Hand-over from sales: driverless pallet stacker

I visited a packaging plant that moves pallets between its lines and a low rack. People are scarce on nights, so they want a stacker that runs without a driver. Other plants of that size have asked for the same. Plan for 300 a year, sold directly to factories and warehouses.

What it must do:
- Lift 2,000 kg, load centre 600 mm from the fork face, through 3,000 mm.
- Finish a full lift within 35 s, up to 15 times an hour.
- Travel at 1 m/s with a full pallet carried low, climb a short 5% ramp, and stop from 1 m/s within 0.5 m.
- Work two hours between charges, driving half the time, and charge unattended.
- Let a person on foot take over and drive it.

What it must fit:
- Pallets of 1,000 x 1,200 mm, underside open to the floor, 100 mm clear under the deck. They suit the usual forks, 1,150 mm long and 685 mm across.
- Pallets stand in rows only 100 mm apart.
- Doorways: 2,900 mm high with the forks down.
- Parking bays: 2,400 mm long, 1,350 mm wide.
- Upper floor: truck no heavier than 1,400 kg without load.

Surroundings: dry, indoors, smooth concrete. People walk in the same aisles, so ISO 3691-4 applies. No wires or marks may be laid in the floor.

Service: their fitter must reach the drive and pump without dismantling the hand controls.

Our side: we are a steel fabricator for warehouse trucks. One large mill takes a complete frame. The press brake can't fold a deep, narrow U.

The designer's answer:

**1. Carrying two tonnes ahead of the truck**

A counterbalanced truck puts its front axle at least 150 mm behind the fork face. With its own centre 800 mm behind that axle, it needs 2,000 x 750 / 800 = 1,875 kg merely to balance. That breaks the 1,400 kg limit. Legs beside the pallet don't fit the 100 mm gaps. The open underside allows legs beneath the forks, so I use those.

The load rollers' bogies pivot 665 mm ahead of the fork face, 65 mm beyond the load centre. The load's centre therefore lies between them and the drive wheel.

Each leg is S355, 55 mm thick, and carries about 11.3 kN at its bogie. At the front wall, 943 mm away, a plain 120 mm bar would see 176 MPa. Widening it to 186 mm gives 11,300 x 943 / 93,800 = 114 MPa. The plain bar ahead of the flare then governs, with 11,300 x 755 / 60,500 = 141 MPa. Four 82 mm polyurethane rollers share the load, each on two 6204 bearings.

**2. Forks that wrap over the legs**

The fork top lies at 88 mm, under the pallet's 100 mm. Each fork is 185 mm wide and 62 mm deep, with a 25 mm S690QL plate on each side. That leaves 7.5 mm on each side of the leg. A solid forged fork has no room for a leg inside it.

Tine and shank are cut as one plate, so no weld crosses the heel. The two sides alone give 9,810 x 600 / 32,000 = 184 MPa. The heel is estimated at 210 MPa, still to be tested. S355 of this thickness yields at 345 MPa, a factor of only 1.6 where a forged fork has 3; S690QL gives 690 / 210 = 3.3.

**3. Three metres of lift under a 2.9 m door**

A single-stage mast would have to stand above 3.6 m to hold the carriage's upper rollers. Three stages add rails that the doorway doesn't require. Two stages, each moving 1,500 mm, close to 2,602 mm over the screw heads.

The rails are 120 x 55 mm S355 channel, 14 mm thick. The overturning moment is about 16 kN m, or 8 kN m per rail: 8,100,000 / 87,700 = 92 MPa. Carriage rollers see about 16 kN each, against roughly 28 kN static for their 3207 bearings.

Along the rail strength isn't the limit; stiffness is. How far the rollers stress the 14 mm flanges locally must be worked out before release. Bending alone moves the raised carriage about 20 mm forward: the payload's 7.6 kN m per rail x 2,435² / (2EI).

**4. Lifting in 30 seconds**

Two leaf chains double the cylinders' travel. The cylinders must push 2 x (2,000 + 156) + 212 = 4,524 kg, or 44.4 kN. Two 45 mm bores give 50.9 kN at 16 MPa. They need 9.5 l/min for 50 mm/s, which a 4 cm³ pump at 2,500 rpm supplies.

The cylinders stand outside the rails and leave the middle to chains, cables and the height encoder. Their hollow rods stand on the chassis and carry the oil, so the hoses don't move. The tubes rise through guides. Over the 2,090 mm from foot to guide a rod buckles at about 37 kN, against 22 kN in service. That factor of 1.7 is about half what hydraulic practice asks, so thicker rods and lower guides must be worked out, with bore and pump to suit.

Each chain carries 10.6 kN and breaks at 67 kN.

**5. One wheel that drives and steers**

Two fixed drive wheels at the rear would turn the truck about their own axle and drag the load rollers sideways. One steered wheel can turn it about the rollers' line.

| Axis | Needed | Available |
|---|---|---|
| Traction, flat | 90 N m | 7 x 28 x 0.95 = 186 N m rated |
| Traction, 5% ramp | 270 N m | 480 N m peak; gearbox 600 |
| Steering, standing | 0.6 x 8,000 x 0.07 / 4 = 84 N m | 250 N m |
| Lift | 44.4 kN | 50.9 kN |

The gearbox hangs from a slewing ring under a 20 mm deck. Welding would spoil the steering gears' centres, so the ring's seat and three pilot bores are milled afterwards in one set-up. Two sprung casters steady the tail.

**6. Finding the way among people**

A lidar on an arch reads the building, so the floor stays bare. Safety scanners on the rear corners look along both flanks and behind. A low bumper with a pressure-sensitive edge surrounds them.

Between mast and body a hand could reach the rising ties and the carriage. A 2 mm sheet screen across the back of the outer rails keeps it out up to 2,180 mm; the lidar looks through the mast just above. Slots 6 mm wide let the driver see the forks.

For manual work a tiller folds down. Its damped gas spring raises it when it is let go.

**7. Power and moving leads**

Pumping takes 15 x 30 s x 190 A = 24 Ah an hour. Driving half the time takes about 22 Ah and electronics, lamps and coils about 7 Ah. A 24 V, 200 Ah lithium iron phosphate battery gives about three hours at 80% discharge. Side contacts charge it.

Motor leads hang in a loop for steering. Fork cables run over pulleys on the inner mast, held by spring tensioners. The DN6 hoses bend at 55 mm. The cabinet's harness rises in ducts on its posts.

**8. Opening the body without losing the tiller**

Tiller and cowl stand on the chassis in a notch of the hood. The hood comes off after four screws and the disconnect knob. The battery slides out sideways, so a beam, two stays and two leg webs carry the mast's moment past its door openings.

**Making**

- Frame, mast and carriage: laser- or flame-cut plate and sawn channel, welded in jigs, powder-coated. The forks' S690QL sides are preheated for welding.
- Cabinet, arch, mast screen and brackets: laser-cut and bent sheet. The cabinet's ends are pressed. The lidar box's far wall is welded on, because the brake can't fold that U.
- Rollers, sheaves, pins: turned; running surfaces hardened and ground where they need it. Cylinder rods: sawn from hollow bar, ground, then hard-chromed to size.
- Hood and cowl: injection-moulded, with draft. Lid: vacuum-formed.
- Bought: drive, servo, slewing ring, pump unit, battery, chains, casters, controls and sensors.

**Assembly**

1. Weld the chassis, mill the deck, fit bogies and casters.
2. Fit the controllers; raise the drive from below; add motor, servo and encoder.
3. Bolt on the outer mast; fit the cylinders.
4. Join carriage and inner mast, lower them in, connect the chains, screw on the mast screen.
5. Fit pump unit, battery, tiller bearing and posts.
6. Add lid, cowl, bumper edge and scanners.
7. Mount the wired cabinet and arch, then the tiller arm.
8. Test the stop circuit; fit the hood last.

**Check against the brief**

- 2,000 kg through 3,000 mm: travel met; full load at full height missed until the cylinders are resized and the casters lock, and then to be tested. The mast leans by centimetres; if it fails the test for that, its rails must be stiffened, as a lower rating would miss the brief.
- Lift time: 30 s with the present 45 mm bores. Bores of 50 mm would take 30 x (50 / 45)² = 37 s, over the 35 s, unless the pump grows too; to be worked out with the cylinders. Fifteen an hour is 12.5% pump duty against 15%.
- Speed: met, 1.29 m/s at rated motor speed against 1 m/s. Above 220 mm of lift it is held to 0.3 m/s.
- Ramp: torque met at its peak; heating to be tested. A sharp crest takes 1,390 x 0.05 / 4 = 17 mm of the legs' 23 mm ground clearance, before the truck sags under load. Whether legs and tyres give less than the 6 mm left must be worked out, and crossing it laden tested too.
- Stop: on the flat 0.37 m calculated, from (0.6 x 6,000 + 800 N rolling resistance) / 3,258 kg = 1.35 m/s². The 0.5 m leaves scanner, controller and brake 0.13 s to respond; their delays must be added up, then the stop tested. Down the ramp gravity takes back 1,600 N, which leaves 0.86 m/s², and from 1 m/s the truck would need about 0.6 m. The ramp is in its map, so the controller must slow it to 0.8 m/s before the descent, under the tiller too, a limit the model lacks so far: 0.8² / (2 x 0.86) = 0.37 m plus the same delays, also to be tested.
- Two hours' work: about three estimated; to be tested. Unattended charging: the truck has its contacts; to be tested with a dock.
- Manual driving: met by the tiller.
- Pallets and rows: met; nothing ahead of the fork face is wider than 685 mm. Whether rack and lines leave the floor free for the legs and their 82 mm rollers must be asked of the buyer.
- Doorway: met, 2,602 mm of 2,900. Bay: met, 2,165 x 1,200 mm of 2,400 x 1,350.
- Mass: the budget is 1,100 kg, but the assemblies add up to about 1,258 kg. Under 1,400, with 142 kg left for the changes below; to be weighed.
- Dry concrete, no floor marks: met; finding its way past the mast's shadow is to be tested.
- ISO 3691-4: missed for forks-first travel among people, since no safety-rated sensor covers the path ahead, and for the 80 mm left open above the mast screen; the rest to be tested.
- Service access: met; with the hood off, traction motor and pump unit draw out to the rear while the tiller stays up.

Weak spots I leave open or must still cure:

- The fork heel's factor of 3.3 on yield is an estimate, and the stronger steel doesn't make the welds last longer. A fatigue test and a static test at three times the load must bear the forks out.
- Full load at full height tips at an estimated 0.06 g sideways, hence the speed limit. That doesn't help on a slope or under an off-centre pallet: the casters must lock solid while the forks are up, and be rated for about 1,000 kg instead of 500, as one takes over the drive wheel's 8,000 N when the truck starts to tip. A tilt test must show the gain, and a drive over floor joints that the braked wheel keeps its grip.
- Ahead of the forks only ordinary photoelectric sensors and a depth camera look. People share the aisles, so a further safety scanner must cover that path; where it can see past a pallet has to be worked out.
- The mast shades part of the lidar's forward view. If the truck loses its way in the test, the lidar must move or get a second beside it.
- The mast screen ends 80 mm under the head tie, so as not to shade the lidar further. A raised arm can still reach in there; how to close that gap has to be worked out.
- The moulds of hood and cowl for 300 a year are not costed; that must be done before they are ordered.

Next steps, none of them in the model that follows yet; all three hold up its release:

1. Size the cylinders, as guides and pump depend on them, and work out the local stress in the rails' flanges.
2. Draw the caster locks and close the gap above the mast screen, then load and tilt a prototype.
3. Place the scanner; until then, only the prototype travels forks first, in closed-off aisles.

design.py (build123d, millimetres) builds the pieces and their assembly, and ends with product, the parts list, where each made piece names the folder of its shop programs. Its other words: bodies: what moves as one, the first standing still; joins: how the copies of a body hold; joints: a tree, each at 0 in the pose drawn; stops: copies that meet at the end of a range; loops: pins that close a linkage; couples: gears, screws, belts and cables; rolls: how it runs on the floor; springs: their two ends; cables: drawn only; order: each copy with the way it comes from, and how far; show: about six seconds of the product at work; along: threaded on before the wire is fixed; carries: the load of its use; yearly: how many are made in a year; spec: the ratings, loads, sizes and flows of such a product; drives: what moves each axis; tools: tool points with their payload. Part 1 of 7:

FILE: design.py
"""Autonomous pallet stacker: 2,000 kg, 3,000 mm of lift, two-stage mast, one steered drive wheel."""

import functools
import math

from build123d import *


# The forks point to -X. Plates of one weldment share the truck's datum (fork heel, centre line, floor);
# plates that stand left and right are drawn about their own middle plane, round and bought pieces about their own axis.
SIDES = (-1, 1)
UP, DOWN, REAR, FRONT, NEAR, FAR = (0, 0, 1), (0, 0, -1), (1, 0, 0), (-1, 0, 0), (0, -1, 0), (0, 1, 0)

# ---- Fasteners (ISO 261, 273, 4032, 4762, 7380)
PITCH = {3: 0.5, 4: 0.7, 5: 0.8, 6: 1, 8: 1.25, 10: 1.5, 12: 1.75, 16: 2, 20: 2.5, 24: 3}
CLEARANCE = {3: 3.4, 4: 4.5, 5: 5.5, 6: 6.6, 8: 9, 10: 11, 12: 13.5, 16: 17.5, 24: 25}
CAP_HEAD = {3: (5.5, 2.5), 4: (7, 3), 5: (8.5, 4), 6: (10, 5), 8: (13, 6), 10: (16, 8), 12: (18, 10)}  # diameter, key
BUTTON_HEAD = {4: (7.6, 2.2, 2.5), 5: (9.5, 2.75, 3), 6: (10.5, 3.3, 4), 8: (14, 4.4, 5), 10: (17.5, 5.5, 6)}  # diameter, height, key
HEXAGON = {8: (13, 6.8), 16: (24, 14.8)}  # across flats, height of the nut
CLINCH = {4: (5.4, 7.9, 2), 5: (6.4, 8.7, 2), 6: (8.7, 11, 4)}  # shank, body, height
SUNK_HEAD, SUNK_BY = {5: (11.2, 3), 8: (17.92, 5)}, 0.4  # ISO 10642: diameter, key; the head lies this far under the face
STANDOFF = {3: 4.2, 6: 8.7}
PRESS, SHAFT_PRESS = 0.016, 0.01  # seats of outer rings are this much under size (N7), those of inner rings over (k6)
PANEL_HOLE, PANEL_THREAD = 22.5, 22  # IEC 60947-5-1 panel devices
G38, G38_PITCH = 16.66, 1.337  # ISO 228 G3/8 port

# ---- Chassis
GROUND = 26  # clearance under chassis and forks
PLATE = 8
EDGE_BREAK, PANEL_BREAK = 0.5, 0.3  # on the cut edges of the plates and thin panels that hands meet
SIDE_Y, SIDE_T = 430, 10
INNER_Y = SIDE_Y - SIDE_T
WALL_X, WALL_T, WALL_TOP = 283, 10, 790
BULK_X, BULK_TOP = 562, 830
BAY_X = BULK_X + PLATE
FLOOR_Z = 120
TAIL_X, TAIL_Y, SKIRT_TOP = 910, 330, 226
BUMPER_Z, BUMPER_T = 50, 6
CASTER_Z, CASTER_T = 205, 10
CASTER_TOP = CASTER_Z + CASTER_T
CORNER_T = 6
CORNER = [(632, SIDE_Y), (668, 498), (796, 498), (TAIL_X + CORNER_T, 378), (TAIL_X + CORNER_T, TAIL_Y - 10)]
SIDE_EDGE = [(WALL_X, GROUND), (632, GROUND), (632, CASTER_TOP), (822, CASTER_TOP), (822, 234), (657, 282, 60), (657, 630), (645, 630), (645, 858), (480, 852, 900), (WALL_X, 812, 25)]
DOOR_EDGE = [(305, 126, 6), (558, 126, 6), (558, 620, 6), (534, 620, 6), (534, 766, 6), (305, 760, 6)]
DOOR_GAP = 1.5
DOOR_VENTS, VENT_END, VENT_W, VENT_SLOPE = [(375, 683), (405, 646), (440, 611)], 485, 14, 9
DOOR_GRIP = (438, 529, 100, 26)
DOOR_SCREWS, DOOR_TAB = [(470, 792), (525, 792)], (452, 730, 534, 806)
WALL_BEAM_W, STAY_Z, WEB_T = 80, (624, 722), 20  # these carry the mast's moment past the door openings to the legs
ACCESS_Y, ACCESS_Z, ACCESS_T = 225, (64, 222), 4
ACCESS_SCREWS = [(s * 197, z) for s in SIDES for z in (84, 179)]
GUSSET_Y, GUSSET_T = 250, 10
DECK_UNDER, DECK_T, DECK_END = 318, 20, 882
DECK_TOP = DECK_UNDER + DECK_T
RING_SEAT, SERVO_SEAT = (294, 2), (92, 1)  # width and depth: both are faced after welding, the ring's flat to 0.05
DECK_Z, SERVO_Z = DECK_UNDER + RING_SEAT[1], DECK_TOP - SERVO_SEAT[1]
HEAD_PLATE_T, NOSE_Y = 12, 123
HEAD_PLATE_TOP = BULK_TOP + HEAD_PLATE_T
SHELF_Z, SHELF_X, SHELF_Y = 34, 106, 45  # carries the height encoder between the legs
BUMPER_X, BUMPER_Y, BUMPER_R, BUMPER_START, EDGE_W = 995, 575, 95, 660, 25
EDGE_SCREWS = [(x, s * y) for s in SIDES for x, y in ((690, BUMPER_Y - 12), (850, BUMPER_Y - 12), (BUMPER_X - 12, 400), (BUMPER_X - 12, 140))]
EDGE_HOLE = 6.6  # wide holes in the safety edge's carrier let all its screws find their threads
HOSE_Z = 200

# ---- Legs and load rollers
FORK_Y = 250
LEG_Z, LEG_W, LEG_H, LEG_TIP, LEG_SLOT = 23, 120, 55, -700, (-550, 94)
LEG_ROOT_W, LEG_FLARE = 186, (95, 160, 320, 470)
LEG_TOP = LEG_Z + LEG_H
LEG_JIG_HOLES = [(-500, 0), (530, 35)]  # at its lightly loaded ends, under fork and battery: they hold it while its edges are broken
BOGIE_X, BOGIE_Z, BOGIE_HALF, BOGIE_PIN_Y = -660, LEG_Z + LEG_H / 2, 55, (LEG_W + LEG_SLOT[1]) / 4
LOAD_D, LOAD_W, LOAD_HUB_D = 82, 70, 68
LINK_T, LINK_Y, AXLE_D, PIN_D, BUSH_D = 8, 37, 20, 8, 23
BOGIE_SHIM = 1.5  # chosen to leave 0.5 of play in the flame-cut slot
BOGIE_STOP, BOGIE_PLAY = 27, 2.5  # a countersunk screw's tip in a wider hole keeps the bogie level when the truck is lifted; unscrewed, it frees the bogie
BOGIE_ROCK = round(2 * math.degrees(math.asin(BOGIE_PLAY / 2 / BOGIE_STOP)), 1)
BEARING_6204, BEARING_6005, BEARING_3207 = (20, 47, 14, 28.6), (25, 47, 12, 32), (35, 72, 27, 47)  # bore, outside, width, inner ring
CASTER_AT, CASTER_D, CASTER_TRAIL, CASTER_PITCH = (755, 368), 125, 35, 45
CASTER_PLATE, SHIM_T, SHIMS = 115, 2, 2  # shims come out as the drive tyre wears, so that the casters stay at mid travel
CASTER_H = CASTER_Z - SHIMS * SHIM_T
# Each caster wheel hangs on a sprung arm, 6 up and 6 down. It takes 610 N (360 to 860), and the drive wheel all the rest
CASTER_PIVOT, CASTER_STOP, CASTER_PLAY, CASTER_CROWN = -48, 40, 3, 170
CASTER_SWING = round(2 * math.degrees(math.asin(CASTER_PLAY / 2 / CASTER_STOP)), 1)
CASTER_SPRING, CASTER_SPRING_AT = (5, 30, 9, 90, 80), (8, 54)  # wire, outside, active coils, free and fitted length: 45 N/mm
CASTER_SEAT = CASTER_CROWN - CASTER_SPRING[4]

# ---- Drive and steering
DRIVE_X = 730
WHEEL_D, WHEEL_W, RIM_D, STUD_CIRCLE, HUB_D, WEB = 230, 70, 180, 80, 45, (-5, 7)
TYRE_GRIP = 0.09  # the tyre's steel band is sold a further 0.15 under size; it is drawn at 180
GEARBOX_TOP, NECK_D, LAYSHAFT_Y, HELICAL_Z = 261, 176, 62, (240, 256)
HELICAL_RATIO, BEVEL_RATIO, RING_BOLTS = 75 / 18, 47 / 7, (6, 0)  # bolts: count, first angle
MODULE, RING_TEETH, PINION_TEETH, BACKLASH, GEAR_W = 3, 96, 20, 0.2, 25
PINION_Y = -MODULE * (RING_TEETH + PINION_TEETH) / 2
SLEW_D, SLEW_RACE, SLEW_H, SLEW_CIRCLES = 290, 232, 30, (204, 262)
SLEW_Z = GEARBOX_TOP + GEAR_W
MOTOR_D, MOTOR_H, MOTOR_CIRCLE, BRAKE_H, BRAKE_CIRCLE = 168, 212, 150, 45, 108
SERVO_CIRCLE, SERVO_NOSE, SERVO_SHAFT, MOTOR_SHAFT = 100, 50, 19, 20
KEY_W, KEY_L, KEY_SEAT, KEY_ROOM = 6, 22, 3.5, 2.8  # DIN 6885: depths in shaft and hub
MOTOR_KEYS = (-28, MOTOR_H + 6)
SLEW_PILOT, SLEW_PLAY, SERVO_PLAY, LEAD_IN = 240, 0.16, 0.04, 1  # slewing ring and servo centre in bores of the deck: the gears' centres hold to 0.1, their backlash of 0.4 to 0.07
STEER_END, STEER_LUG, STEER_STOP = 95, (158, 30, 20), (10, 24, 40)  # the controller steers to 90; lug: reach, width, height
STOP_REACH = DRIVE_X - BAY_X - STEER_STOP[0]
LUG_ANGLE = 180 - STEER_END - math.degrees(math.atan(STEER_STOP[1] / 2 / STOP_REACH) + math.asin(STEER_LUG[1] / 2 / math.hypot(STOP_REACH, STEER_STOP[1] / 2)))
LUG_TOP, CENTRE_SWITCH_R = GEARBOX_TOP - 5, 155
READER_ANGLE, READER_D, READER_H, READER_EARS = 120, 58, 60, 74  # the steering encoder reads the ring gear by a pinion of its own

RAIL_W, RAIL_T, FLANGE = 120, 14, 55
OUTER_X, OUTER_Y, OUTER_TOP = 198, 345, 2548
INNER_X, INNER_BACK, MAST_TOP = 173, 287, 2590
OUTER_REAR, INNER_REAR, INNER_FRONT = OUTER_X + RAIL_W / 2, INNER_X + RAIL_W / 2, INNER_X - RAIL_W / 2
STROKE, OVERRUN = 1500, 15  # the cylinders end their stroke before the carriage meets its upper stops
TIE_H, OUTER_TIES, INNER_TIES, INNER_TIE_T = 100, (220, 735), (170, 660), 20
TIE_BOLTS = (-280, -100, 100, 280)
MAST_SWITCH_GAP, MAST_SWITCH_WAY = 2, 30  # the switch in the lower tie sees the inner mast's tie until the forks have risen 220
HEAD_X, HEAD_Z, HEAD_T, TOP_T = 358, 2260, 35, 35
HEAD_TOP, TOP_Z = HEAD_Z + HEAD_T, MAST_TOP - TOP_T
MAST_PIN_Z, MAST_PIN_D, SEAT_Z, SEAT_TOP, SEAT_T = 120, 24, 78, 175, 60
SEAT_GAP = 1.5  # legs and wall locate the mast and the bolts hold it; it has this room to each seat
SEAT_Y = OUTER_Y + SEAT_GAP
RAIL_LUG, RAIL_LUG_Z = (16, 12, 32), 2453
ROLLER_PLAY = 0.6
ROLLER_D = RAIL_W - 2 * RAIL_T - ROLLER_PLAY
MAST_ROLLERS, CARRIAGE_ROLLERS = (150, 950), (170, 690)
ROLLER_LEAN = (ROLLER_PLAY / 2, -ROLLER_PLAY / 2)  # the load sets the lower roller on the rear flange and the upper on the front one
MAST_ROLLER_AT = [(OUTER_X + lean, z) for lean, z in zip(ROLLER_LEAN, MAST_ROLLERS)]
CARRIAGE_ROLLER_AT = [(INNER_X + lean, z) for lean, z in zip(ROLLER_LEAN, CARRIAGE_ROLLERS)]
STUB_SPIGOT, STUB_COLLAR, STUB_L = 25, 4, 36
PAD_T, PAD_SHIM, PAD_GRIP = 6.5, 1, 0.09  # the shims set 0.5 of side play
SHEAVE_X, SHEAVE_Z, CHAIN_R, CHAIN_H, HANGER_Y, HANGER_T = 273, 2475, 61, 15, 208, 20
CHAIN_PITCH, CHAIN_PLATE, CHAIN_PIN, END_LINKS = 15.875, 2.44, 5.96, 5  # ISO 4347 LH1044 leaf chain, laced 4 x 4
CHAIN_Y = HANGER_Y - STUB_COLLAR - BEARING_3207[2] / 2
PULLEY_X, PULLEY_Y, PULLEY_Z, PULLEY_R, PULLEY_W, PULLEY_PIN = 287, 137, 2455, 82, 30, 20
FORK_CABLE_D, TIP_CABLE_D = 8, 4
PULLEY_HANGER_T, PULLEY_THREAD = 10, (10, 19)
KEEPER_GAP, KEEPER_T, KEEPER_W, KEEPER_LOW = 3, 3, 32, 2377  # the gap is less than the thinnest cable
KEEPER_R = PULLEY_R + 4 + KEEPER_GAP
TENSIONER_L, TENSIONER_PITCH = 90, 24
ANCHOR_L, ANCHOR_SHANK, ANCHOR_PIN, ANCHOR_SLOT, ANCHOR_FINGER = 220, 34, 6, 5.3, 4.6
ANCHOR_EYE, ANCHOR_THROAT, ANCHOR_TAPER = 7.5, 10, 20  # ISO 4347 clevis: its end radius is under half a pitch
HEAD_EYE_Z, CARRIAGE_EYE_Z, SPACER_L = 2372, 835, 38
MAST_WAY, WALL_WAY_Z, MAST_CABLE_Z, CORNER_WAY = (285, 300), 750, 760, (866, 310)  # cable holes
HEAD_CLAMP_AT, HEAD_CABLE_H, RAIL_CLIP_Y, RAIL_CLIP_Z = (298, 236), 22, 336, (1300, 1750)  # these grip the mast cables
MAST_SCREEN_Z, MAST_SCREEN_Y, MAST_SCREEN_X = (795, 2180), (282, 301.5), OUTER_REAR + 18  # it ends under the lidar's view, and beside the mast cables
MAST_SCREEN_SCREWS = [(s * 296, z) for s in SIDES for z in (840, 1270, 1700, 2130)]
WIRE_AT, WIRE_OUTLET, ENCODER_WAY = (205, 0), 108, (-44, 147)  # the height encoder's wire runs up to the carriage: 600 of it are out, and 3,615 at the top

# ---- Lift cylinders: tube above, hollow rod below
CYL_X, CYL_Y, BORE_D, TUBE_D, ROD_D, ROD_BORE, OIL_WAY = 203, 380, 45, 55, 36, 16.5, 8
FOOT_H, GLAND_Z, SLEEVE_D, SLEEVE_H, CAP_H, PISTON_H, GLAND_THREAD = 50, 315, 63, 60, 65, 45, 52
TUBE_Z = GLAND_Z + SLEEVE_H - 10
CAP_THREAD, ROD_THREAD, FINE_PITCH = (12, 26), (20, 31), 1.5
FOOT_D, PORT_X, ROD_SEAL_T, BLEED_Z, BREATHER_Z = 52, 23, 1.5, 16, 38
ROD_CHROME = 0.025
ROD_GROUND = ROD_D - 2 * ROD_CHROME  # the chrome brings it to size
SEAL_LEAD, TUBE_LEAD_L, ROD_LEAD_L = math.tan(math.radians(15)), 2.8, 1  # ground lead-ins: the tube's opens past the seal's lip of 45.8; the rod enters its wiper from behind the lip
TUBE_SINK = 2  # a countersink runs on from that cone to 49
PILOT_D, PILOT_L = 45.5, 28  # the gland centres in a seat of the tube's mouth, which is ground after welding and reaches 18 past the sleeve's weld
ROD_Z, PISTON_Z = SEAT_TOP + FOOT_H + ROD_SEAL_T, TUBE_Z + PILOT_L + STROKE
ROD_L = PISTON_Z - ROD_SEAL_T - ROD_Z
GUIDE_Z, GUIDE_T, GUIDE_PITCH, GUIDE_EAR = 2265, 25, 37, 52

# ---- Carriage and forks
FACE_X, FORK_L, FORK_W, FORK_TOP, FORK_SIDE_T = 5, 1150, 185, 88, 25
TIP_X, SHOULDER_X, TIP_W, TIP_T = FACE_X - FORK_L, -897, 135, 5
FORK_UNDER = FORK_TOP - PLATE
WINDOW = (210, 80)
HEEL_R = 30  # ground, and clear of the cover's welds: under 2,000 kg the heel bears 210 MPa and the tine 155
SHANK_COVER_X, SHANK_COVER_T, SHANK_COVER_TOP = 21, 6, 272
SHANK_SLOTS, SHANK_SLOT_W, SHANK_SLOT_DEPTH = [((14, 244), (33, 244)), ((24, 171), (24, 185))], 6, 0.3  # engraved: the shank is in tension there
NOSE_BEVEL, NOSE_ANGLE = 3, 15  # leads a pallet's blocks past the step behind the tip
CONDUIT_X, CONDUIT_D, CONDUIT_WALL = -880, 8, 1.5  # carries the tip sensor's cable; the plug is screwed on after threading
CONDUIT_Z, CONDUIT_GROOVE = 60, 8.2  # it lies flush in a groove along the inner side's neutral axis, 7.5 from the leg and 11 under the top's weld
JIG_HOLES = [(x, 40) for x in (-860, -480, 55)]  # hold the inner side while its groove is milled
CONDUIT_AT = (FORK_Y - FORK_W / 2 + FORK_SIDE_T - CONDUIT_D / 2, CONDUIT_Z)
HEEL_X, BEAM_T = 80, 20
LOW_BEAM, HIGH_BEAM, HIGH_BEAM_X = (130, 270), (390, 490), 88
ROLLER_PLATE_Y, ROLLER_PLATE_T, CARRIAGE_TOP, ANCHOR_BEAM_T = 229, 20, 780, 25
STOP_SIZE, STOP_T, STOP_Y = 40, 15, 265
CAMERA_Z, TIP_SENSOR_Z = 215, 55
LOAD_SENSOR_AT, LOAD_SENSOR_TAB = (45, 116), 36  # it looks at the edge of a pallet's deck: 100 to 144 high on the floor, 88 to 132 on the forks

# ---- Covers
COVER_T, COVER_HOLE, SLEEVE_L = 3, 8, 3.5  # steel sleeves carry the screws' force past the plastic
HOOD_X, HOOD_Z, HOOD_Y, HOOD_DRAFT = BAY_X + 2, SKIRT_TOP + 0.5, INNER_Y - 0.5, 0.019
HOOD_ROWS = {
    0: [(912, 150), (903, 480, 1000), (866, 684, 25), (779, 722, 40), (706, 892, 20), (500, 892)],
    TAIL_Y: [(912, 150), (903, 480, 1000), (869, 664, 25), (783, 712, 40), (711, 876, 20), (500, 876)],
    425: [(818, 150), (810, 480, 1000), (794, 636, 25), (748, 694, 40), (672, 864, 20), (500, 864)],
}
HOOD_TOP, HOOD_LEAN = HOOD_ROWS[0][-1][1], 3  # behind the side plates the front edge leans back from the top, so that the mould's halves shut on a slope
HOOD_PANEL, PANEL_SHIFT = [(-200, 300, 10), (-117, -150, 10), (0, -177, 400), (117, -150, 10), (200, 300, 10)], (-12, 0, 6.5)
HOOD_TRAY = [(592, 160, 10), (676, 160, 10), (676, 325, 10), (650, 382, 10), (592, 382, 10)]
HOOD_NOTCH, NOTCH_Z = (862.5, 131, 10), 677  # the cowl stands in the notch, so that the hood lifts off with cowl and tiller in place
COWL_DIP = 5
TRAY_Z = HEAD_PLATE_TOP + SLEEVE_L
TRAY_SCREWS = [(630, s * y) for s in SIDES for y in (182, 290)]
DISCONNECT_AT, KEY_AT = (632, -230), (632, -338)
SWITCH_WAYS = [((628, DISCONNECT_AT[1]), 60), ((625, KEY_AT[1]), 54)]  # the switches stay on the chassis when the hood comes off
LID_Y, LID_GAP = 411, 2.5  # the rim stands clear of the front wall, so that the lid seats at its screws
LID_ROWS = {0: (838, 884, 897), 130: (838, 884, 897), 250: (824, 862, 872), 430: (820, 856, 864)}  # height at front, middle and rear
LID_TRAY, LID_SCREWS = (420, 545, 105), [(510, -40), (510, 40)]
COWL_Y, COWL_FLOOR, COWL_CHANNEL = 126.25, 865, 101  # half widths at the side screws
COWL_PULL, COWL_DRAFT = Vector(1, 0, 1).normalized(), math.tan(math.radians(0.6))
COWL_ROOT = 3  # the radius of the channel's inside corners; the outside ones have a wall more
COWL_GATE = (HOOD_X, 0, 897)  # a chamfer on the front edge takes the gate
COWL_EDGE = [(540, 670), (851, 670), (925, 858, 85), (780, 903, 300), (540, 898)]
COWL_SIDE_SCREW, COWL_LUG_SCREW, COWL_TOP_SCREWS = (849, 762), (739, 851), [(748, -78), (748, 78)]

# ---- Tiller
TILLER_X, HINGE_Z, TILLER_SWING, TILLER_TURN = 710, 960, 75, 90
HOUSING_H, HOUSING_CIRCLE, SPINDLE_FLANGE, SPINDLE_CIRCLE = 80, 90, 64, 46
CLEVIS_Z, CLEVIS_T, CHEEK_Y, CHEEK_T, CHEEK_R, HINGE_PIN = 872, 12, 35, 10, 42, 20  # the arm has 1.2 of end play between the cheeks, before the coat
CAP_HOLE, CAP_SEAT, CAP_RIM, CAP_CROWN, CAP_DOME = 11, 11, (CHEEK_R - 2, 4), (8, 16), 70  # the dome's radius, from rim to crown
CLEVIS_TOP = CLEVIS_Z + CLEVIS_T - HINGE_Z  # the clevis and arm are drawn about the hinge
ARM_W, ARM_T, ARM_SPAN, LUG_T = 50, 3, (25, 190), 8
GAS_LOW, GAS_HIGH, GAS_SLOT = (32, -45), (0, 150), (20, 128)
GAS_L = math.dist(GAS_LOW, GAS_HIGH)
HEAD_SCREW_Z, HEAD_CABLE_X, ARM_SCREW_Z = 177, -15, 150
SWIVEL_PIN_D, SWIVEL_PIN_R, SWIVEL_PIN_Z, SWIVEL_BLOCK, SWIVEL_BLOCK_Y = 10, (14, 42), 852.5, (16, 16, 18), 42
DRAG_RING, DRAG_SEAT, DRAG_GAP = (52, 60, 4), 53.5, 3  # a greased felt ring keeps dirt from the bearings; it drags with 0.4 N m
DAMPER_D, DAMPER_H, DAMPER_HUB, DAMPER_VANES, SPINDLE_FLAT = 70, 16, 32, 48, 11  # the flat, so far from the axis, drives the damper's rotor
# A spring from the swivel pin's eye centres the tiller: 1.9 N m at 29 degrees, 7.4 at 90. Let go at full lock, the arm's 0.2 kg m2 comes back against the
# damper's 1.5 N m s/rad to 20 degrees in 0.6 s and doesn't swing over, long before the gas spring has raised its grips to the cabinet
CRANK_R, CRANK_TIP_D, HOOK_EYE = 47, 7, 3.2
SPRING_POST_R, SPRING_POST_REACH, SPRING_POST_W, SPRING_POST_T = 147, 15, 10, 3
CENTRING_SPRING = (2.2, 18, 27, 81, SPRING_POST_R - CRANK_R)  # wire, outside, active coils, free and fitted length: 2.2 N/mm
HEAD_ROWS = [(190, -30, 30, 30), (240, -28, 62, 42), (330, -8, 115, 38), (358, -4, 93, 36), (415, 0, 103, 36)]  # z, x from, x to, half width
HEAD_SEAMS = (384, 408)  # the joints of the switch cover, on the operator's side

# ---- Posts and cabinet
POST_X, POST_Z, POST_T, POST_HEAD = (543, 645), 630, 10, (407, 1175)
POST_BOLTS, POST_TOP_BOLT, FOOT_BOLTS = [(603, 654), (603, 696)], (622, 820), [(437, 1240), (603, 1240)]
DUCT_X, DUCT_Z, DUCT_H = (572, 634), (718, 1225), 22
HARNESS_X, HARNESS_Z, HARNESS_HIGH, HARNESS_W, KEY_LEAD = 603, 777, (1140, 1172), 24, (592, 788)
CAB_X, CAB_Z, CAB_Y, CAB_R, CAB_BEVEL, SHEET = (410, 646), (1265, 1655), 400, 50, 30, 2
CAB_END = CAB_Y + CAB_BEVEL
CAB_SCREWS = [(x, s * 380) for s in SIDES for x in (445, 595)]
CAB_INLET, DATA_INLETS, TRUNK_D = (545, 325), [(505, s * 325) for s in SIDES], 10
END_T, END_PANEL = 1.5, (415, 1280, 597, 1615)
END_SCREWS = [(x, z) for x in (425, 587) for z in (1290, 1605)]
SPEAKER_AT, SPEAKER_SIZE, POCKET_AT, POCKET_W, POCKET_H = (506, 1513), 116, (506, 1360), 70, 22
SPEAKER_SCREWS = [(SPEAKER_AT[0] + a * 50, SPEAKER_AT[1] + b * 50) for a in SIDES for b in SIDES]
DOOR_Y, DOOR_Z, DOOR_LAP = 273, (1280, 1594), 18
GASKET_T, GASKET_SQUEEZE, DOOR_SWING = 4, 0.3, 110
DOOR_X = CAB_X[1] + GASKET_T * (1 - GASKET_SQUEEZE)
SCREEN_Z, SCREEN_SIZE, LATCH_AT, DOOR_HINGES = 1438, (256, 172), (-228, 1433), (1362, 1512)
SCREEN_SCREWS = [(a * 120, SCREEN_Z + b * 60) for a in SIDES for b in SIDES]
BUTTON_Y, BUTTON_Z, START_KEY_AT, STOP_AT = -335, (1354, 1436, 1518), (333, 1493), (333, 1387)
MOUNT_X, MOUNT_Y, MOUNT_Z, DIN_Z = CAB_X[0] + 14, 245, (1304, 1570), 1365
MOUNT_SCREWS = [(s * 232, z) for s in SIDES for z in (MOUNT_Z[0] + 12, MOUNT_Z[1] - 12)]
COMPUTER_AT, BOARD_AT, BOARD_SIZE, BOARD_T, BOARD_LIFT = (-125, 1495), (125, 1495), (160, 100), 1.6, 10
COMPUTER_SCREWS = [(COMPUTER_AT[0] + a * 82, COMPUTER_AT[1] + b * 35) for a in SIDES for b in SIDES]
BOARD_HOLES, BOARD_PLUG_U = [(u, s * 45) for u in (-75, 0, 75) for s in SIDES], (-56, -20, 20, 56)
DIN_SCREWS = [(s * 222, DIN_Z) for s in SIDES]
ANTENNA_AT, BEACON_X = (505, 346), 535

# ---- Arch, lidar and lamps
BASE_T = 5
ARCH_X, ARCH_T, ARCH_LEG, ARCH_Y, ARCH_TOP = (475, 555), 3, 42, 244, 2028
ARCH_Z = CAB_Z[1] + BASE_T
ARCH_EDGE = [(-ARCH_Y, ARCH_Z - 50), (-ARCH_Y, 1870, 200), (-178, ARCH_TOP, 72), (178, ARCH_TOP, 72), (ARCH_Y, 1870, 200), (ARCH_Y, ARCH_Z - 50)]
BASE_SCREWS = [(x, s * 245) for s in SIDES for x in (447, 576)]
ARCH_HOLES = [(524, 1948), (524, 1929), (543, 1948)]
LEG_WAY, LAMP_WAY, LIDAR_WAY_X = (515, ARCH_Y - ARCH_LEG / 2), (497, 1800), 530
BOX_X, BOX_Y, BOX_TOP, BOX_FLOOR_T, LIDAR_X = (505, 678), 78, 2200, 10, 610
BOX_SCREWS, LIDAR_SCREWS = (575, 650), [(LIDAR_X + a * 40, b * 40) for a in SIDES for b in SIDES]
BOX_STRIP = (510, 14, 660)  # start, height and end
GUARD_Z, GUARD_POSTS = 2250, [(525, -42), (525, 42)]
LAMP_Z, LAMP_X, LAMP_Y, LAMP_REAR_X, LAMP_TILT, BRACKET_T, BRACKET_R = 1862, 533, 345, 700, 20, 6, 8
SIDE_BRACKET_SCREWS, REAR_BRACKET_SCREWS = (1790, 1815), (1998, 2014)
SCANNER_AT, SCANNER_HEAD = (903, 508), (65, 138)
SCANNER_SPINE, SCANNER_WINDOW_Z = 40, 24  # the bracket is waisted to the scanner's own spine, so that the scan runs along the flank and 2.5 degrees into it
KERB, KERB_T, KERB_H = [(-10, 46), (24, 46), (44, 22)], 3, 24

# ---- Battery, power unit and controllers
BATTERY_X, BATTERY_Y, BATTERY_H = (322, 546), 320, 480
SLIDE_X, SLIDE_W, SLIDE_T, SLIDE_Y, SLIDE_HOLE = (360, 508), 40, 5, 410, 12  # the battery draws out onto a trolley with 180 N
BATTERY_Z = FLOOR_Z + SLIDE_T
BATTERY_TOP = BATTERY_Z + BATTERY_H
BATTERY_SCREWS = [(x, s * 337) for s in SIDES for x in SLIDE_X]
SLIDE_SCREWS = [(x, y) for x in SLIDE_X for y in (-385, 0, 385)]
PUMP_AT, PUMP_AXIS, TANK_DEPTH = (BAY_X, 335, 545), 75, 266
TANK_FLOOR = -54 - TANK_DEPTH
PUMP_PORTS, TANK_SCREW, PRESSURE_SENSOR_AT = [(45, 0), (95, 0)], (PUMP_AXIS, -46), (125, -18)
SUCTION_D, STRAINER_D, STRAINER_H, STRAINER_GAP = 16, 59, 20, 10  # the strainer stands this far over the tank's floor, and stays under the oil at full lift
FILLER_AT = (212, 20)  # beyond the valves' ends, with nothing above it once the hood is off
PUMP_MOTOR_SCREWS = [(PUMP_AXIS + a * 49, b * 49) for a in SIDES for b in SIDES]
PUMP_SCREWS = [(PUMP_AT[1] + s * 41, PUMP_AT[2]) for s in SIDES]
PANEL_X = BAY_X + PLATE
PANEL_SCREWS = [(y, z) for y in (-388, -140) for z in (372, 575)]
DEVICES = {"controller": (-325, 680, 58, 78), "driver": (-195, 640, 38, 62), "main": (-355, 505, 0, 42), "pump": (-280, 505, 0, 42), "fuse": (-310, 415, 62, 0), "pump fuse": (-182, 415, 44, 0), "branch": (-195, 535, 42, 0)}  # y, z, half pitches of the screws
CASES = {"controller": (140, 140, 70), "driver": (92, 108, 45), "main": (60, 68, 62), "pump": (60, 68, 62), "fuse": (100, 36, 32), "pump fuse": (70, 30, 28), "branch": (68, 50, 30)}
CONTACTOR_STUDS = {"in": (-16, 12), "out": (16, 12), "coil": (0, -20), "mirror": (20, -20)}
STUDS = {
    "controller": {"U": (-26, 45), "V": (0, 45), "W": (26, 45), "pump": (3, -45), "B+": (29, -45), "B-": (55, -45), "motor": (55, 10), "CAN": (-35, -45)},
    "driver": {"B+": (-25, -35), "B-": (-25, 0), "CAN": (25, -35), "motor": (25, 10)},
    "main": CONTACTOR_STUDS,
    "pump": CONTACTOR_STUDS,
    "fuse": {"in": (32, 0), "out": (-32, 0)},
    "pump fuse": {"in": (-22, 0), "out": (22, 0)},
    "branch": {"steering in": (-20, 12), "steering out": (20, 12), "control in": (-20, -12), "control out": (20, -12)},
}
FUSE_BOX_Z, FUSE_BOX_SIZE, PORT_PITCH = 670, (200, 90, 36), 22
FUSE_BOX_SCREWS = [(s * 109, FUSE_BOX_Z) for s in SIDES]
SAFE_BLOCK_AT, SAFE_BLOCK_SIZE, SAFE_PITCH = (775, 215), (160, 60, 30), (26, 30)
SAFE_BLOCK_SCREWS = [(SAFE_BLOCK_AT[0] + s * (SAFE_BLOCK_SIZE[0] / 2 + 8), SAFE_BLOCK_AT[1]) for s in SIDES]
# The socket is fast to the near stay, above the battery's way out; the battery's plug hangs under it in the door's opening, on the battery's own leads
PLUG_SIZE, PLUG_PITCH, PLUG_DEPTH, PLUG_GRIP = (84, 40, 70), 44, 24, 0.02
STAY_Y = INNER_Y - SIDE_T
PLUG_AT, SOCKET_H, SOCKET_EARS = (485, PLUG_SIZE[1] / 2 - STAY_Y, STAY_Z[0] + 4), 62, (52, 40)
SOCKET_SCREWS = [(PLUG_AT[0] + s * SOCKET_EARS[0], PLUG_AT[2] + SOCKET_EARS[1]) for s in SIDES]
GLANDS_AT, GLAND_L = (360, 422), 8
CHARGE_PLUG_Z, CHARGE_PLUG_SIZE = 230, (56, 36, 80)  # in the battery's far end, behind the far door
PLATE_HOLE, WALL_HOLE, INLET_HOLE, LAMP_HOLE, LIDAR_HOLE = 22, 36, 32, 13, 24  # each takes a grommet
MAIN_LEAD_D, PUMP_LEAD_D = 15, 13  # 70 and 50 mm2
HOSE_Y, HOSE_WINDOW_Z, HOSE_D, HOSE_BORE, HOSE_BEND = 170, 668, 13, 6, 55  # SAE 100R17 DN6 may be bent to 50
UNION_L, UNION_THREAD, ELBOW_REACH, ELBOW_RISE = 21, 14, 78, 52
BULK_WINDOWS = {"Signal": ((0, MAST_CABLE_Z), 170, 44), "Power": ((-190, 742), 90, 44), "Hose": ((HOSE_Y, HOSE_WINDOW_Z), 50, 72)}  # each takes an edge trim
CHARGE_AT, CHARGE_WAY_Y = (430, 75), 385


# ---- Sketches and features


def level(z):
    return Plane.XY.offset(z)


def across(x):
    return Plane.YZ.offset(x)


def side(y):
    """Sketch plane of X and Z; it looks toward -Y."""
    return Plane.XZ.offset(-y)


def winding(corners):
    return math.copysign(1, sum(a[0] * b[1] - a[1] * b[0] for a, b in zip(corners, corners[1:] + corners[:1])))


def outline(corners):
    """A sketch through corners (u, v) or (u, v, radius)."""
    with BuildSketch() as sketch:
        Polygon(*[c[:2] for c in corners[:: int(winding(corners))]], align=None)
        for u, v, radius in (c for c in corners if len(c) > 2 and c[2]):
            fillet(sketch.vertices().sort_by_distance((u, v))[0], radius)
    return sketch.sketch


def panel(u0, v0, u1, v1, radius=0):
    return outline([(u0, v0, radius), (u1, v0, radius), (u1, v1, radius), (u0, v1, radius)])


def centred(at, width, height, radius=0):
    return panel(at[0] - width / 2, at[1] - height / 2, at[0] + width / 2, at[1] + height / 2, radius)


def slot(a, b, width):
    with BuildSketch() as sketch:
        SlotCenterPoint(((a[0] + b[0]) / 2, (a[1] + b[1]) / 2), b, width)
    return sketch.sketch


def both_sides(half):
    """The corners of one half, then their images about u = 0."""
    return half + [(-c[0], *c[1:]) for c in reversed(half)]


def both_ways(half):
    """The corners of one half, then their images about v = 0."""
    return half + [(c[0], -c[1], *c[2:]) for c in reversed(half)]


def shifted(a, b, c, by):
    """Corner b of the path a, b, c, moved to the left; its radius follows."""
    p, q = ((Vector(*n[:2]) - Vector(*m[:2])).normalized() for m, n in ((a or b, b if a else c), (b if c else a, c or b)))
    at = Vector(*b[:2]) + Vector(-p.Y - q.Y, p.X + q.X) * (by / (1 + p.dot(q)))
    return (at.X, at.Y, *[radius - by * math.copysign(1, p.cross(q).Z) for radius in b[2:]])


def inset(corners, by):
    return [shifted(a, b, c, by * winding(corners)) for a, b, c in zip(corners[-1:] + corners, corners, corners[1:] + corners[:1])]


def folded(path, thickness, radius=None):
    """The section of bent sheet that lies left of the path; corners without a radius of their own get this inner one."""
    left = [shifted(a, b, c, thickness) for a, b, c in zip([None] + path, path, path[1:] + [None])]
    path = list(path)
    for i in range(1, len(path) - 1):
        if len(path[i]) == 2:
            radii = (radius + thickness, radius) if winding(path[i - 1 : i + 2]) > 0 else (radius, radius + thickness)
            path[i], left[i] = (*path[i], radii[0]), (*left[i], radii[1])
    return outline(path + left[::-1])


def section(corners):
    """Half a round piece, as corners (radius, z), to revolve about Z."""
    return Plane.XZ * outline(corners)


def polar(radius, degrees):
    return radius * math.cos(math.radians(degrees)), radius * math.sin(math.radians(degrees))


def bolt_circle(diameter, count, start, at=(0, 0)):
    return [(at[0] + u, at[1] + v) for u, v in (polar(diameter / 2, start + 360 * k / count) for k in range(count))]


def at_z(points, z):
    return [(x, y, z) for x, y in points]


def at_y(points, y):
    return [(x, y, z) for x, z in points]


def at_x(points, x):
    return [(x, y, z) for y, z in points]


def aim(points, way):
    """A place at each point, with its Z axis along the way."""
    return [Plane(point, z_dir=way).location for point in points]


def holes(points, way, diameter, depth):
    """Holes into the face that looks along the way."""
    with Locations(*aim(points, way)):
        Cylinder(diameter / 2, depth, align=(Align.CENTER, Align.CENTER, Align.MAX), mode=Mode.SUBTRACT)


def blind_threads(points, way, size, depth, pitch=None):
    pitch = pitch or PITCH[size]
    holes(points, way, size, depth)
    holes(points, way, size - pitch, depth + 3 * pitch)


def lead_in(points, way, diameter, size=LEAD_IN):
    """A chamfer at the mouth of a hole in the face that looks along the way."""
    with Locations(*aim(points, way)):
        Cone(diameter / 2, diameter / 2 + size, size, align=(Align.CENTER, Align.CENTER, Align.MAX), mode=Mode.SUBTRACT)


def bosses(points, way, diameter, height):
    with Locations(*aim(points, way)):
        Cylinder(diameter / 2, height, align=(Align.CENTER, Align.CENTER, Align.MIN))


def shave(point, normal, by=0):
    split(bisect_by=Plane(Vector(point) - Vector(normal).normalized() * by, z_dir=normal), keep=Keep.BOTTOM)


def break_edges(plate, axis, size):
    """A chamfer round both faces of a plate that lies across the axis; a blank has none."""
    if size:
        faces = plate.faces().sort_by(axis)
        chamfer(faces[0].edges() + faces[-1].edges(), size)


def spur_gear(teeth):
    """Involute teeth of 20 degrees, one of them on +X."""
    pitch_r = MODULE * teeth / 2
    base_r, tip_r, root_r = pitch_r * math.cos(math.radians(20)), pitch_r + MODULE, pitch_r - 1.25 * MODULE
    involute = lambda r: math.tan(a := math.acos(min(base_r / r, 1))) - a
    half = lambda r: math.degrees((math.pi * MODULE / 2 - BACKLASH) / (2 * pitch_r) + involute(pitch_r) - involute(r))
    low_r = max(base_r, root_r)
    with BuildSketch() as sketch:
        with BuildLine():
            for k in range(teeth):
                middle, step = 360 * k / teeth, 360 / teeth
                for s in SIDES:
                    ThreePointArc(*[polar(r, middle + s * half(r)) for r in (low_r, (low_r + tip_r) / 2, tip_r)])
                    if low_r > root_r:
                        Line(*[polar(r, middle + s * half(low_r)) for r in (root_r, low_r)])
                Line(*[polar(tip_r, middle + s * half(tip_r)) for s in SIDES])
                Line(polar(root_r, middle + half(low_r)), polar(root_r, middle + step - half(low_r)))
        make_face()
    return sketch.sketch


def device_screws(name):
    y, z, across_half, up_half = DEVICES[name]
    return sorted({(y + a * across_half, z + b * up_half) for a in SIDES for b in SIDES})


# ---- Chassis


def make_side_plate(charging=False, edge=EDGE_BREAK):
    with BuildPart() as part:
        extrude(side(0) * outline(SIDE_EDGE), SIDE_T / 2, both=True)
        extrude(side(0) * outline(inset(DOOR_EDGE, -DOOR_GAP)), SIDE_T, both=True, mode=Mode.SUBTRACT)
        break_edges(part, Axis.Y, edge)
        extrude(side(0) * slot((HARNESS_X - 33, HARNESS_Z), (HARNESS_X - 15, HARNESS_Z), HARNESS_W), SIDE_T, both=True, mode=Mode.SUBTRACT)
        holes(at_y(DOOR_SCREWS, -SIDE_T), NEAR, CLEARANCE[8], 2 * SIDE_T)
        holes(at_y([POST_TOP_BOLT], -SIDE_T), NEAR, CLEARANCE[10], 2 * SIDE_T)
        holes(at_y(POST_BOLTS, -SIDE_T), NEAR, 10, 2 * SIDE_T)
        if charging:
            holes(at_y([(CHARGE_AT[0] + s * 70, CHARGE_AT[1]) for s in SIDES], -SIDE_T), NEAR, 6, 2 * SIDE_T)
            holes(at_y([CHARGE_AT], -SIDE_T), NEAR, 36, 2 * SIDE_T)
    return part.part


def make_far_side_plate(edge=EDGE_BREAK):
    """The side plate with the seat of the charging contacts"""
    return make_side_plate(charging=True, edge=edge)


def leg_notches(width, top):
    """The lower edge of a cross wall that straddles both legs."""
    inner, outer = FORK_Y - width / 2 - 1, FORK_Y + width / 2 + 1
    return [(inner, GROUND), (inner, LEG_TOP), (outer, LEG_TOP), (outer, GROUND), (INNER_Y, GROUND), (INNER_Y, top)]


def make_front_wall():
    with BuildPart() as part:
        extrude(across(WALL_X) * outline(both_sides(leg_notches(LEG_ROOT_W, WALL_TOP))), WALL_T)
        holes([(WALL_X, y, z) for y in TIE_BOLTS for z in OUTER_TIES], FRONT, CLEARANCE[16], WALL_T)
        for s in SIDES:
            extrude(across(WALL_X) * slot((s * CYL_Y, HOSE_Z), (s * CYL_Y, HOSE_Z + 16), 30), WALL_T, mode=Mode.SUBTRACT)
        holes([(WALL_X, s * CYL_Y, WALL_WAY_Z) for s in SIDES], FRONT, WALL_HOLE, WALL_T)  # mast cables
        holes(at_x([ENCODER_WAY], WALL_X), FRONT, PLATE_HOLE, WALL_T)
        holes([(WALL_X, 0, OUTER_TIES[0])], FRONT, MAST_SWITCH_WAY, WALL_T)
    return part.part


ENCODER_SCREWS = [(WIRE_AT[0] + x, WIRE_AT[1]) for x in (-86, 22)]


def make_encoder_shelf():
    with BuildPart() as part:
        extrude(level(SHELF_Z) * outline(both_ways([(SHELF_X, SHELF_Y, 10), (WALL_X, SHELF_Y)])), PLATE)
        holes(at_z(ENCODER_SCREWS, SHELF_Z), DOWN, 5, PLATE)
    return part.part


def make_wall_beam():
    """Takes the pull of the upper mast bolts across to the side plates"""
    with BuildPart() as part:
        extrude(level(WALL_TOP - WALL_T) * panel(WALL_X + WALL_T, -INNER_Y, WALL_X + WALL_T + WALL_BEAM_W, INNER_Y), WALL_T)
    return part.part


def door_vent(x, z):
    end = (VENT_END - VENT_W / 2, z + (VENT_END - x - VENT_W) * math.tan(math.radians(VENT_SLOPE)))
    return side(0) * slot((x + VENT_W / 2, z), end, VENT_W)


def make_side_stay():
    """Closes the frame above the battery, and backs the door; it is welded from the battery's side. The near one carries the battery's socket"""
    with BuildPart() as part:
        front, top, (low, high) = WALL_X + WALL_T, WALL_TOP - WALL_T, STAY_Z
        extrude(side(0) * outline([(front, low), (BULK_X, low), (BULK_X, high), (DOOR_TAB[0] - 12, high, 15), (DOOR_TAB[0] - 47, top), (front, top)]), SIDE_T / 2, both=True)
        extrude(door_vent(*DOOR_VENTS[0]), SIDE_T, both=True, mode=Mode.SUBTRACT)
        holes(at_y(SOCKET_SCREWS, -SIDE_T), NEAR, 6, 2 * SIDE_T)
    return part.part


def make_leg_web():
    """Ties a leg to the battery floor, in line with the deck gusset"""
    with BuildPart() as part:
        extrude(side(0) * panel(WALL_X + WALL_T, LEG_TOP, BULK_X, FLOOR_Z - PLATE), WEB_T / 2, both=True)
    return part.part


def make_bulkhead():
    with BuildPart() as part:
        extrude(across(BULK_X) * outline(both_sides(leg_notches(LEG_W, 765) + [(385, 765, 8), (385, BULK_TOP)])), PLATE)
        holes(at_x(PANEL_SCREWS, BULK_X), FRONT, 8, PLATE)
        holes(at_x(PUMP_SCREWS, BULK_X), FRONT, CLEARANCE[10], PLATE)
        holes(at_x(FUSE_BOX_SCREWS, BULK_X), FRONT, 5, PLATE)
        for at, width, height in BULK_WINDOWS.values():
            extrude(across(BULK_X) * centred(at, width, height, 20), PLATE, mode=Mode.SUBTRACT)
    return part.part

def make_battery_floor():
    with BuildPart() as part:
        extrude(level(FLOOR_Z - PLATE) * panel(WALL_X + WALL_T, -INNER_Y, BULK_X, INNER_Y), PLATE)
        holes(at_z(BATTERY_SCREWS, FLOOR_Z), UP, 8, PLATE)
        holes(at_z(SLIDE_SCREWS, FLOOR_Z), UP, 5, PLATE)
        holes([(CHARGE_AT[0], CHARGE_WAY_Y, FLOOR_Z)], UP, WALL_HOLE, PLATE)
    return part.part


def make_slide_strip():
    """Steel sleeves carry the battery screws' force past it."""
    with BuildPart() as part:
        extrude(centred((0, 0), SLIDE_W, 2 * SLIDE_Y, 5), SLIDE_T)
        holes([(0, y, SLIDE_T) for x, y in BATTERY_SCREWS if x == SLIDE_X[0]], UP, SLIDE_HOLE, SLIDE_T)
        screws = [(0, y, SLIDE_T) for x, y in SLIDE_SCREWS if x == SLIDE_X[0]]
        holes(screws, UP, CLEARANCE[5], SLIDE_T)
        lead_in(screws, UP, CLEARANCE[5], (SUNK_HEAD[5][0] - CLEARANCE[5]) / 2 + SUNK_BY)
    return part.part


def make_leg(edge=EDGE_BREAK):
    with BuildPart() as part:
        flare = [(x, width / 2, 40) for x, width in zip(LEG_FLARE, (LEG_W, LEG_ROOT_W, LEG_ROOT_W, LEG_W))]
        half = [(BULK_X + PLATE, LEG_W / 2), *flare[::-1], (LEG_TIP + 8, LEG_W / 2), (LEG_TIP, LEG_W / 2 - 8), (LEG_TIP, LEG_SLOT[1] / 2), (LEG_SLOT[0], LEG_SLOT[1] / 2, 6)]
        extrude(level(LEG_Z) * outline(both_ways(half)), LEG_H)
        break_edges(part, Axis.Z, edge)
        holes([(BOGIE_X, -LEG_W / 2, BOGIE_Z)], NEAR, AXLE_D, LEG_W)
        holes([(BOGIE_X, -BOGIE_PIN_Y, LEG_TOP)], UP, 5, LEG_H)
        holes(at_z(LEG_JIG_HOLES, LEG_TOP), UP, CLEARANCE[6], LEG_H)
        stop = [(BOGIE_X + BOGIE_STOP, -LEG_W / 2, BOGIE_Z)]
        holes(stop, NEAR, PIN_D, LEG_W / 2)
        lead_in(stop, NEAR, PIN_D, (SUNK_HEAD[PIN_D][0] - PIN_D) / 2 + SUNK_BY)
    return part.part


def make_deck_gusset():
    """Its nose backs the hood's lower edge"""
    with BuildPart() as part:
        tail, nose = TAIL_X - PLATE, TAIL_X - 5
        corners = [(BAY_X, GROUND), (640, GROUND), (700, 60), (tail, 60), (tail, SKIRT_TOP + 2), (nose, SKIRT_TOP + 5), (nose - 1, 265, 10), (DECK_END, 290), (DECK_END, DECK_UNDER), (BAY_X, DECK_UNDER)]
        extrude(side(0) * outline(corners), GUSSET_T / 2, both=True)
    return part.part


CENTRE_SWITCH_AT = bolt_circle(2 * CENTRE_SWITCH_R, 1, LUG_ANGLE, (DRIVE_X, 0))[0]
READER_AT = bolt_circle(-2 * PINION_Y, 1, READER_ANGLE, (DRIVE_X, 0))[0]
READER_SCREWS = bolt_circle(READER_EARS, 2, READER_ANGLE - 90, READER_AT)
SERVO_SEAT_R = 9


def make_deck():
    with BuildPart() as part:
        extrude(level(DECK_UNDER) * panel(BAY_X, -GUSSET_Y - GUSSET_T, DECK_END, GUSSET_Y + GUSSET_T), DECK_T)
        holes([(DRIVE_X, 0, DECK_UNDER)], DOWN, *RING_SEAT)
        extrude(level(DECK_TOP) * centred((DRIVE_X, PINION_Y), SERVO_SEAT[0], SERVO_SEAT[0], SERVO_SEAT_R), -SERVO_SEAT[1], mode=Mode.SUBTRACT)
        for mouth, way, bore in (((DRIVE_X, 0, DECK_Z), DOWN, SLEW_PILOT + SLEW_PLAY), ((DRIVE_X, PINION_Y, SERVO_Z), UP, SERVO_NOSE + SERVO_PLAY)):
            holes([mouth], way, bore, DECK_T)
            lead_in([mouth], way, bore)
        holes(at_z([READER_AT], DECK_TOP), UP, SERVO_NOSE + SERVO_PLAY, DECK_T)
        holes(at_z(bolt_circle(SLEW_CIRCLES[1], 8, 22.5, (DRIVE_X, 0)), DECK_TOP), UP, CLEARANCE[10], DECK_T)
        holes(at_z(bolt_circle(SERVO_CIRCLE, 4, 45, (DRIVE_X, PINION_Y)), DECK_TOP), UP, 6, DECK_T)
        holes(at_z(READER_SCREWS + SAFE_BLOCK_SCREWS, DECK_TOP), UP, 5, DECK_T)
        holes(at_z([CENTRE_SWITCH_AT], DECK_TOP), UP, 12, DECK_T)
    return part.part


def make_steering_stop():
    """On the bulkhead; one lug of the gearbox meets each flank, before the motor's leads are taut"""
    with BuildPart() as part:
        Box(*STEER_STOP, align=(Align.MIN, Align.CENTER, Align.MAX))
    return part.part


def make_tail_plate():
    with BuildPart() as part:
        extrude(across(TAIL_X - PLATE) * panel(-TAIL_Y, BUMPER_Z, TAIL_Y, SKIRT_TOP), PLATE)
        extrude(across(TAIL_X - PLATE) * panel(-175, 75, 175, 195, 15), PLATE, mode=Mode.SUBTRACT)  # reaches the wheel nuts
        holes(at_x(ACCESS_SCREWS, TAIL_X), REAR, 8, PLATE)
    return part.part


def make_access_plate(edge=PANEL_BREAK):
    with BuildPart() as part:
        extrude(across(TAIL_X) * panel(-ACCESS_Y, ACCESS_Z[0], ACCESS_Y, ACCESS_Z[1], 4), ACCESS_T)
        break_edges(part, Axis.X, edge)
        holes(at_x(ACCESS_SCREWS, TAIL_X), FRONT, CLEARANCE[8], ACCESS_T)
    return part.part


def make_caster_plate():
    with BuildPart() as part:
        inner, tail = GUSSET_Y + GUSSET_T, TAIL_X - PLATE
        rim = [CORNER[0], *[(*c, 14) for c in CORNER[1:4]], (CORNER[4][0], TAIL_Y)]
        extrude(outline([(BAY_X, inner), (BAY_X, INNER_Y), (CORNER[0][0], INNER_Y), *rim, (tail, TAIL_Y), (tail, inner)]), CASTER_T / 2, both=True)
        holes([(CASTER_AT[0] + a * CASTER_PITCH, CASTER_AT[1] + b * CASTER_PITCH, CASTER_T / 2) for a in SIDES for b in SIDES], UP, 10, CASTER_T)
        holes([(*CORNER_WAY, CASTER_T / 2)], UP, PLATE_HOLE, CASTER_T)  # scanner and bumper cables
    return part.part


def make_caster_shim():
    with BuildPart() as part:
        extrude(centred((0, 0), CASTER_PLATE, CASTER_PLATE, 10), SHIM_T)
        holes([(a * CASTER_PITCH, b * CASTER_PITCH, 0) for a in SIDES for b in SIDES], DOWN, CLEARANCE[10], SHIM_T)
    return part.part


SCANNER_WAY = ((sum(CORNER[2]) + SCANNER_AT[0] - SCANNER_AT[1]) / 2, (sum(CORNER[2]) - SCANNER_AT[0] + SCANNER_AT[1]) / 2)  # straight behind the scanner


def make_corner_wall():
    """Drawn about its middle height, so that one piece serves both corners."""
    with BuildPart() as part:
        extrude(folded(CORNER[::-1], CORNER_T, 8), (CASTER_Z - BUMPER_Z) / 2, both=True)
        holes([(*SCANNER_WAY, 0)], (1, 1, 0), PLATE_HOLE, CORNER_T + 1)
    return part.part


def make_corner_strip():
    with BuildPart() as part:
        Box(112, PLATE, SKIRT_TOP - CASTER_TOP, align=(Align.CENTER, Align.CENTER, Align.MIN))
    return part.part


def scanner_places():
    return [Pos(SCANNER_AT[0], s * SCANNER_AT[1], BUMPER_Z) * Rot(Z=s * 45) for s in SIDES]


SCANNER_FOOT_SCREWS = [(-8, -22), (-8, 22)]


def make_bumper_plate():
    with BuildPart() as part:
        half = [(BUMPER_X, BUMPER_Y, BUMPER_R), (BUMPER_START, BUMPER_Y), (630, 520), (630, 440), (646, 440), (673, 490), (793, 490), (TAIL_X - PLATE, 381)]
        extrude(level(BUMPER_Z - BUMPER_T) * outline(both_ways(half)), BUMPER_T)
        holes(at_z(EDGE_SCREWS, BUMPER_Z), UP, 5, BUMPER_T)
        holes([(place * Pos(x, y)).position for place in scanner_places() for x, y in SCANNER_FOOT_SCREWS], UP, CLEARANCE[5], BUMPER_T)
    return part.part


def make_scanner_kerb():
    """It guards the scanner's cap, below the plane of the scan. +X looks out over the corner."""
    with BuildPart() as part:
        extrude(folded(both_ways(KERB), KERB_T, KERB_T), KERB_H)
    return part.part


def make_bumper_rib():
    with BuildPart() as part:
        Box(12, 570, 10, align=(Align.CENTER, Align.CENTER, Align.MIN))
    return part.part


def make_head_plate():
    """Carries the tiller, the hood and the lid"""
    with BuildPart() as part:
        half = [(480, 60, 10), (BULK_X, 60), (BULK_X, 385), (648, 385), (672, 325), (672, NOSE_Y), (762, NOSE_Y), (762, 15, 10), (TILLER_X + SPRING_POST_R + SPRING_POST_REACH, 15, 6)]
        extrude(level(BULK_TOP) * outline(both_ways(half)), HEAD_PLATE_T)
        holes([(TILLER_X, 0, HEAD_PLATE_TOP)], UP, 62.4, HEAD_PLATE_T)
        holes(at_z(bolt_circle(HOUSING_CIRCLE, 4, 45, (TILLER_X, 0)), HEAD_PLATE_TOP), UP, 8, HEAD_PLATE_T)
        holes(at_z(TRAY_SCREWS + LID_SCREWS + COWL_TOP_SCREWS, HEAD_PLATE_TOP), UP, 6, HEAD_PLATE_T)
        holes(at_z([DISCONNECT_AT, KEY_AT], HEAD_PLATE_TOP), UP, PANEL_HOLE, HEAD_PLATE_T)
    return part.part


def make_swivel_stop():
    with BuildPart() as part:
        Box(*SWIVEL_BLOCK, align=(Align.MAX, Align.CENTER, Align.MIN))
    return part.part
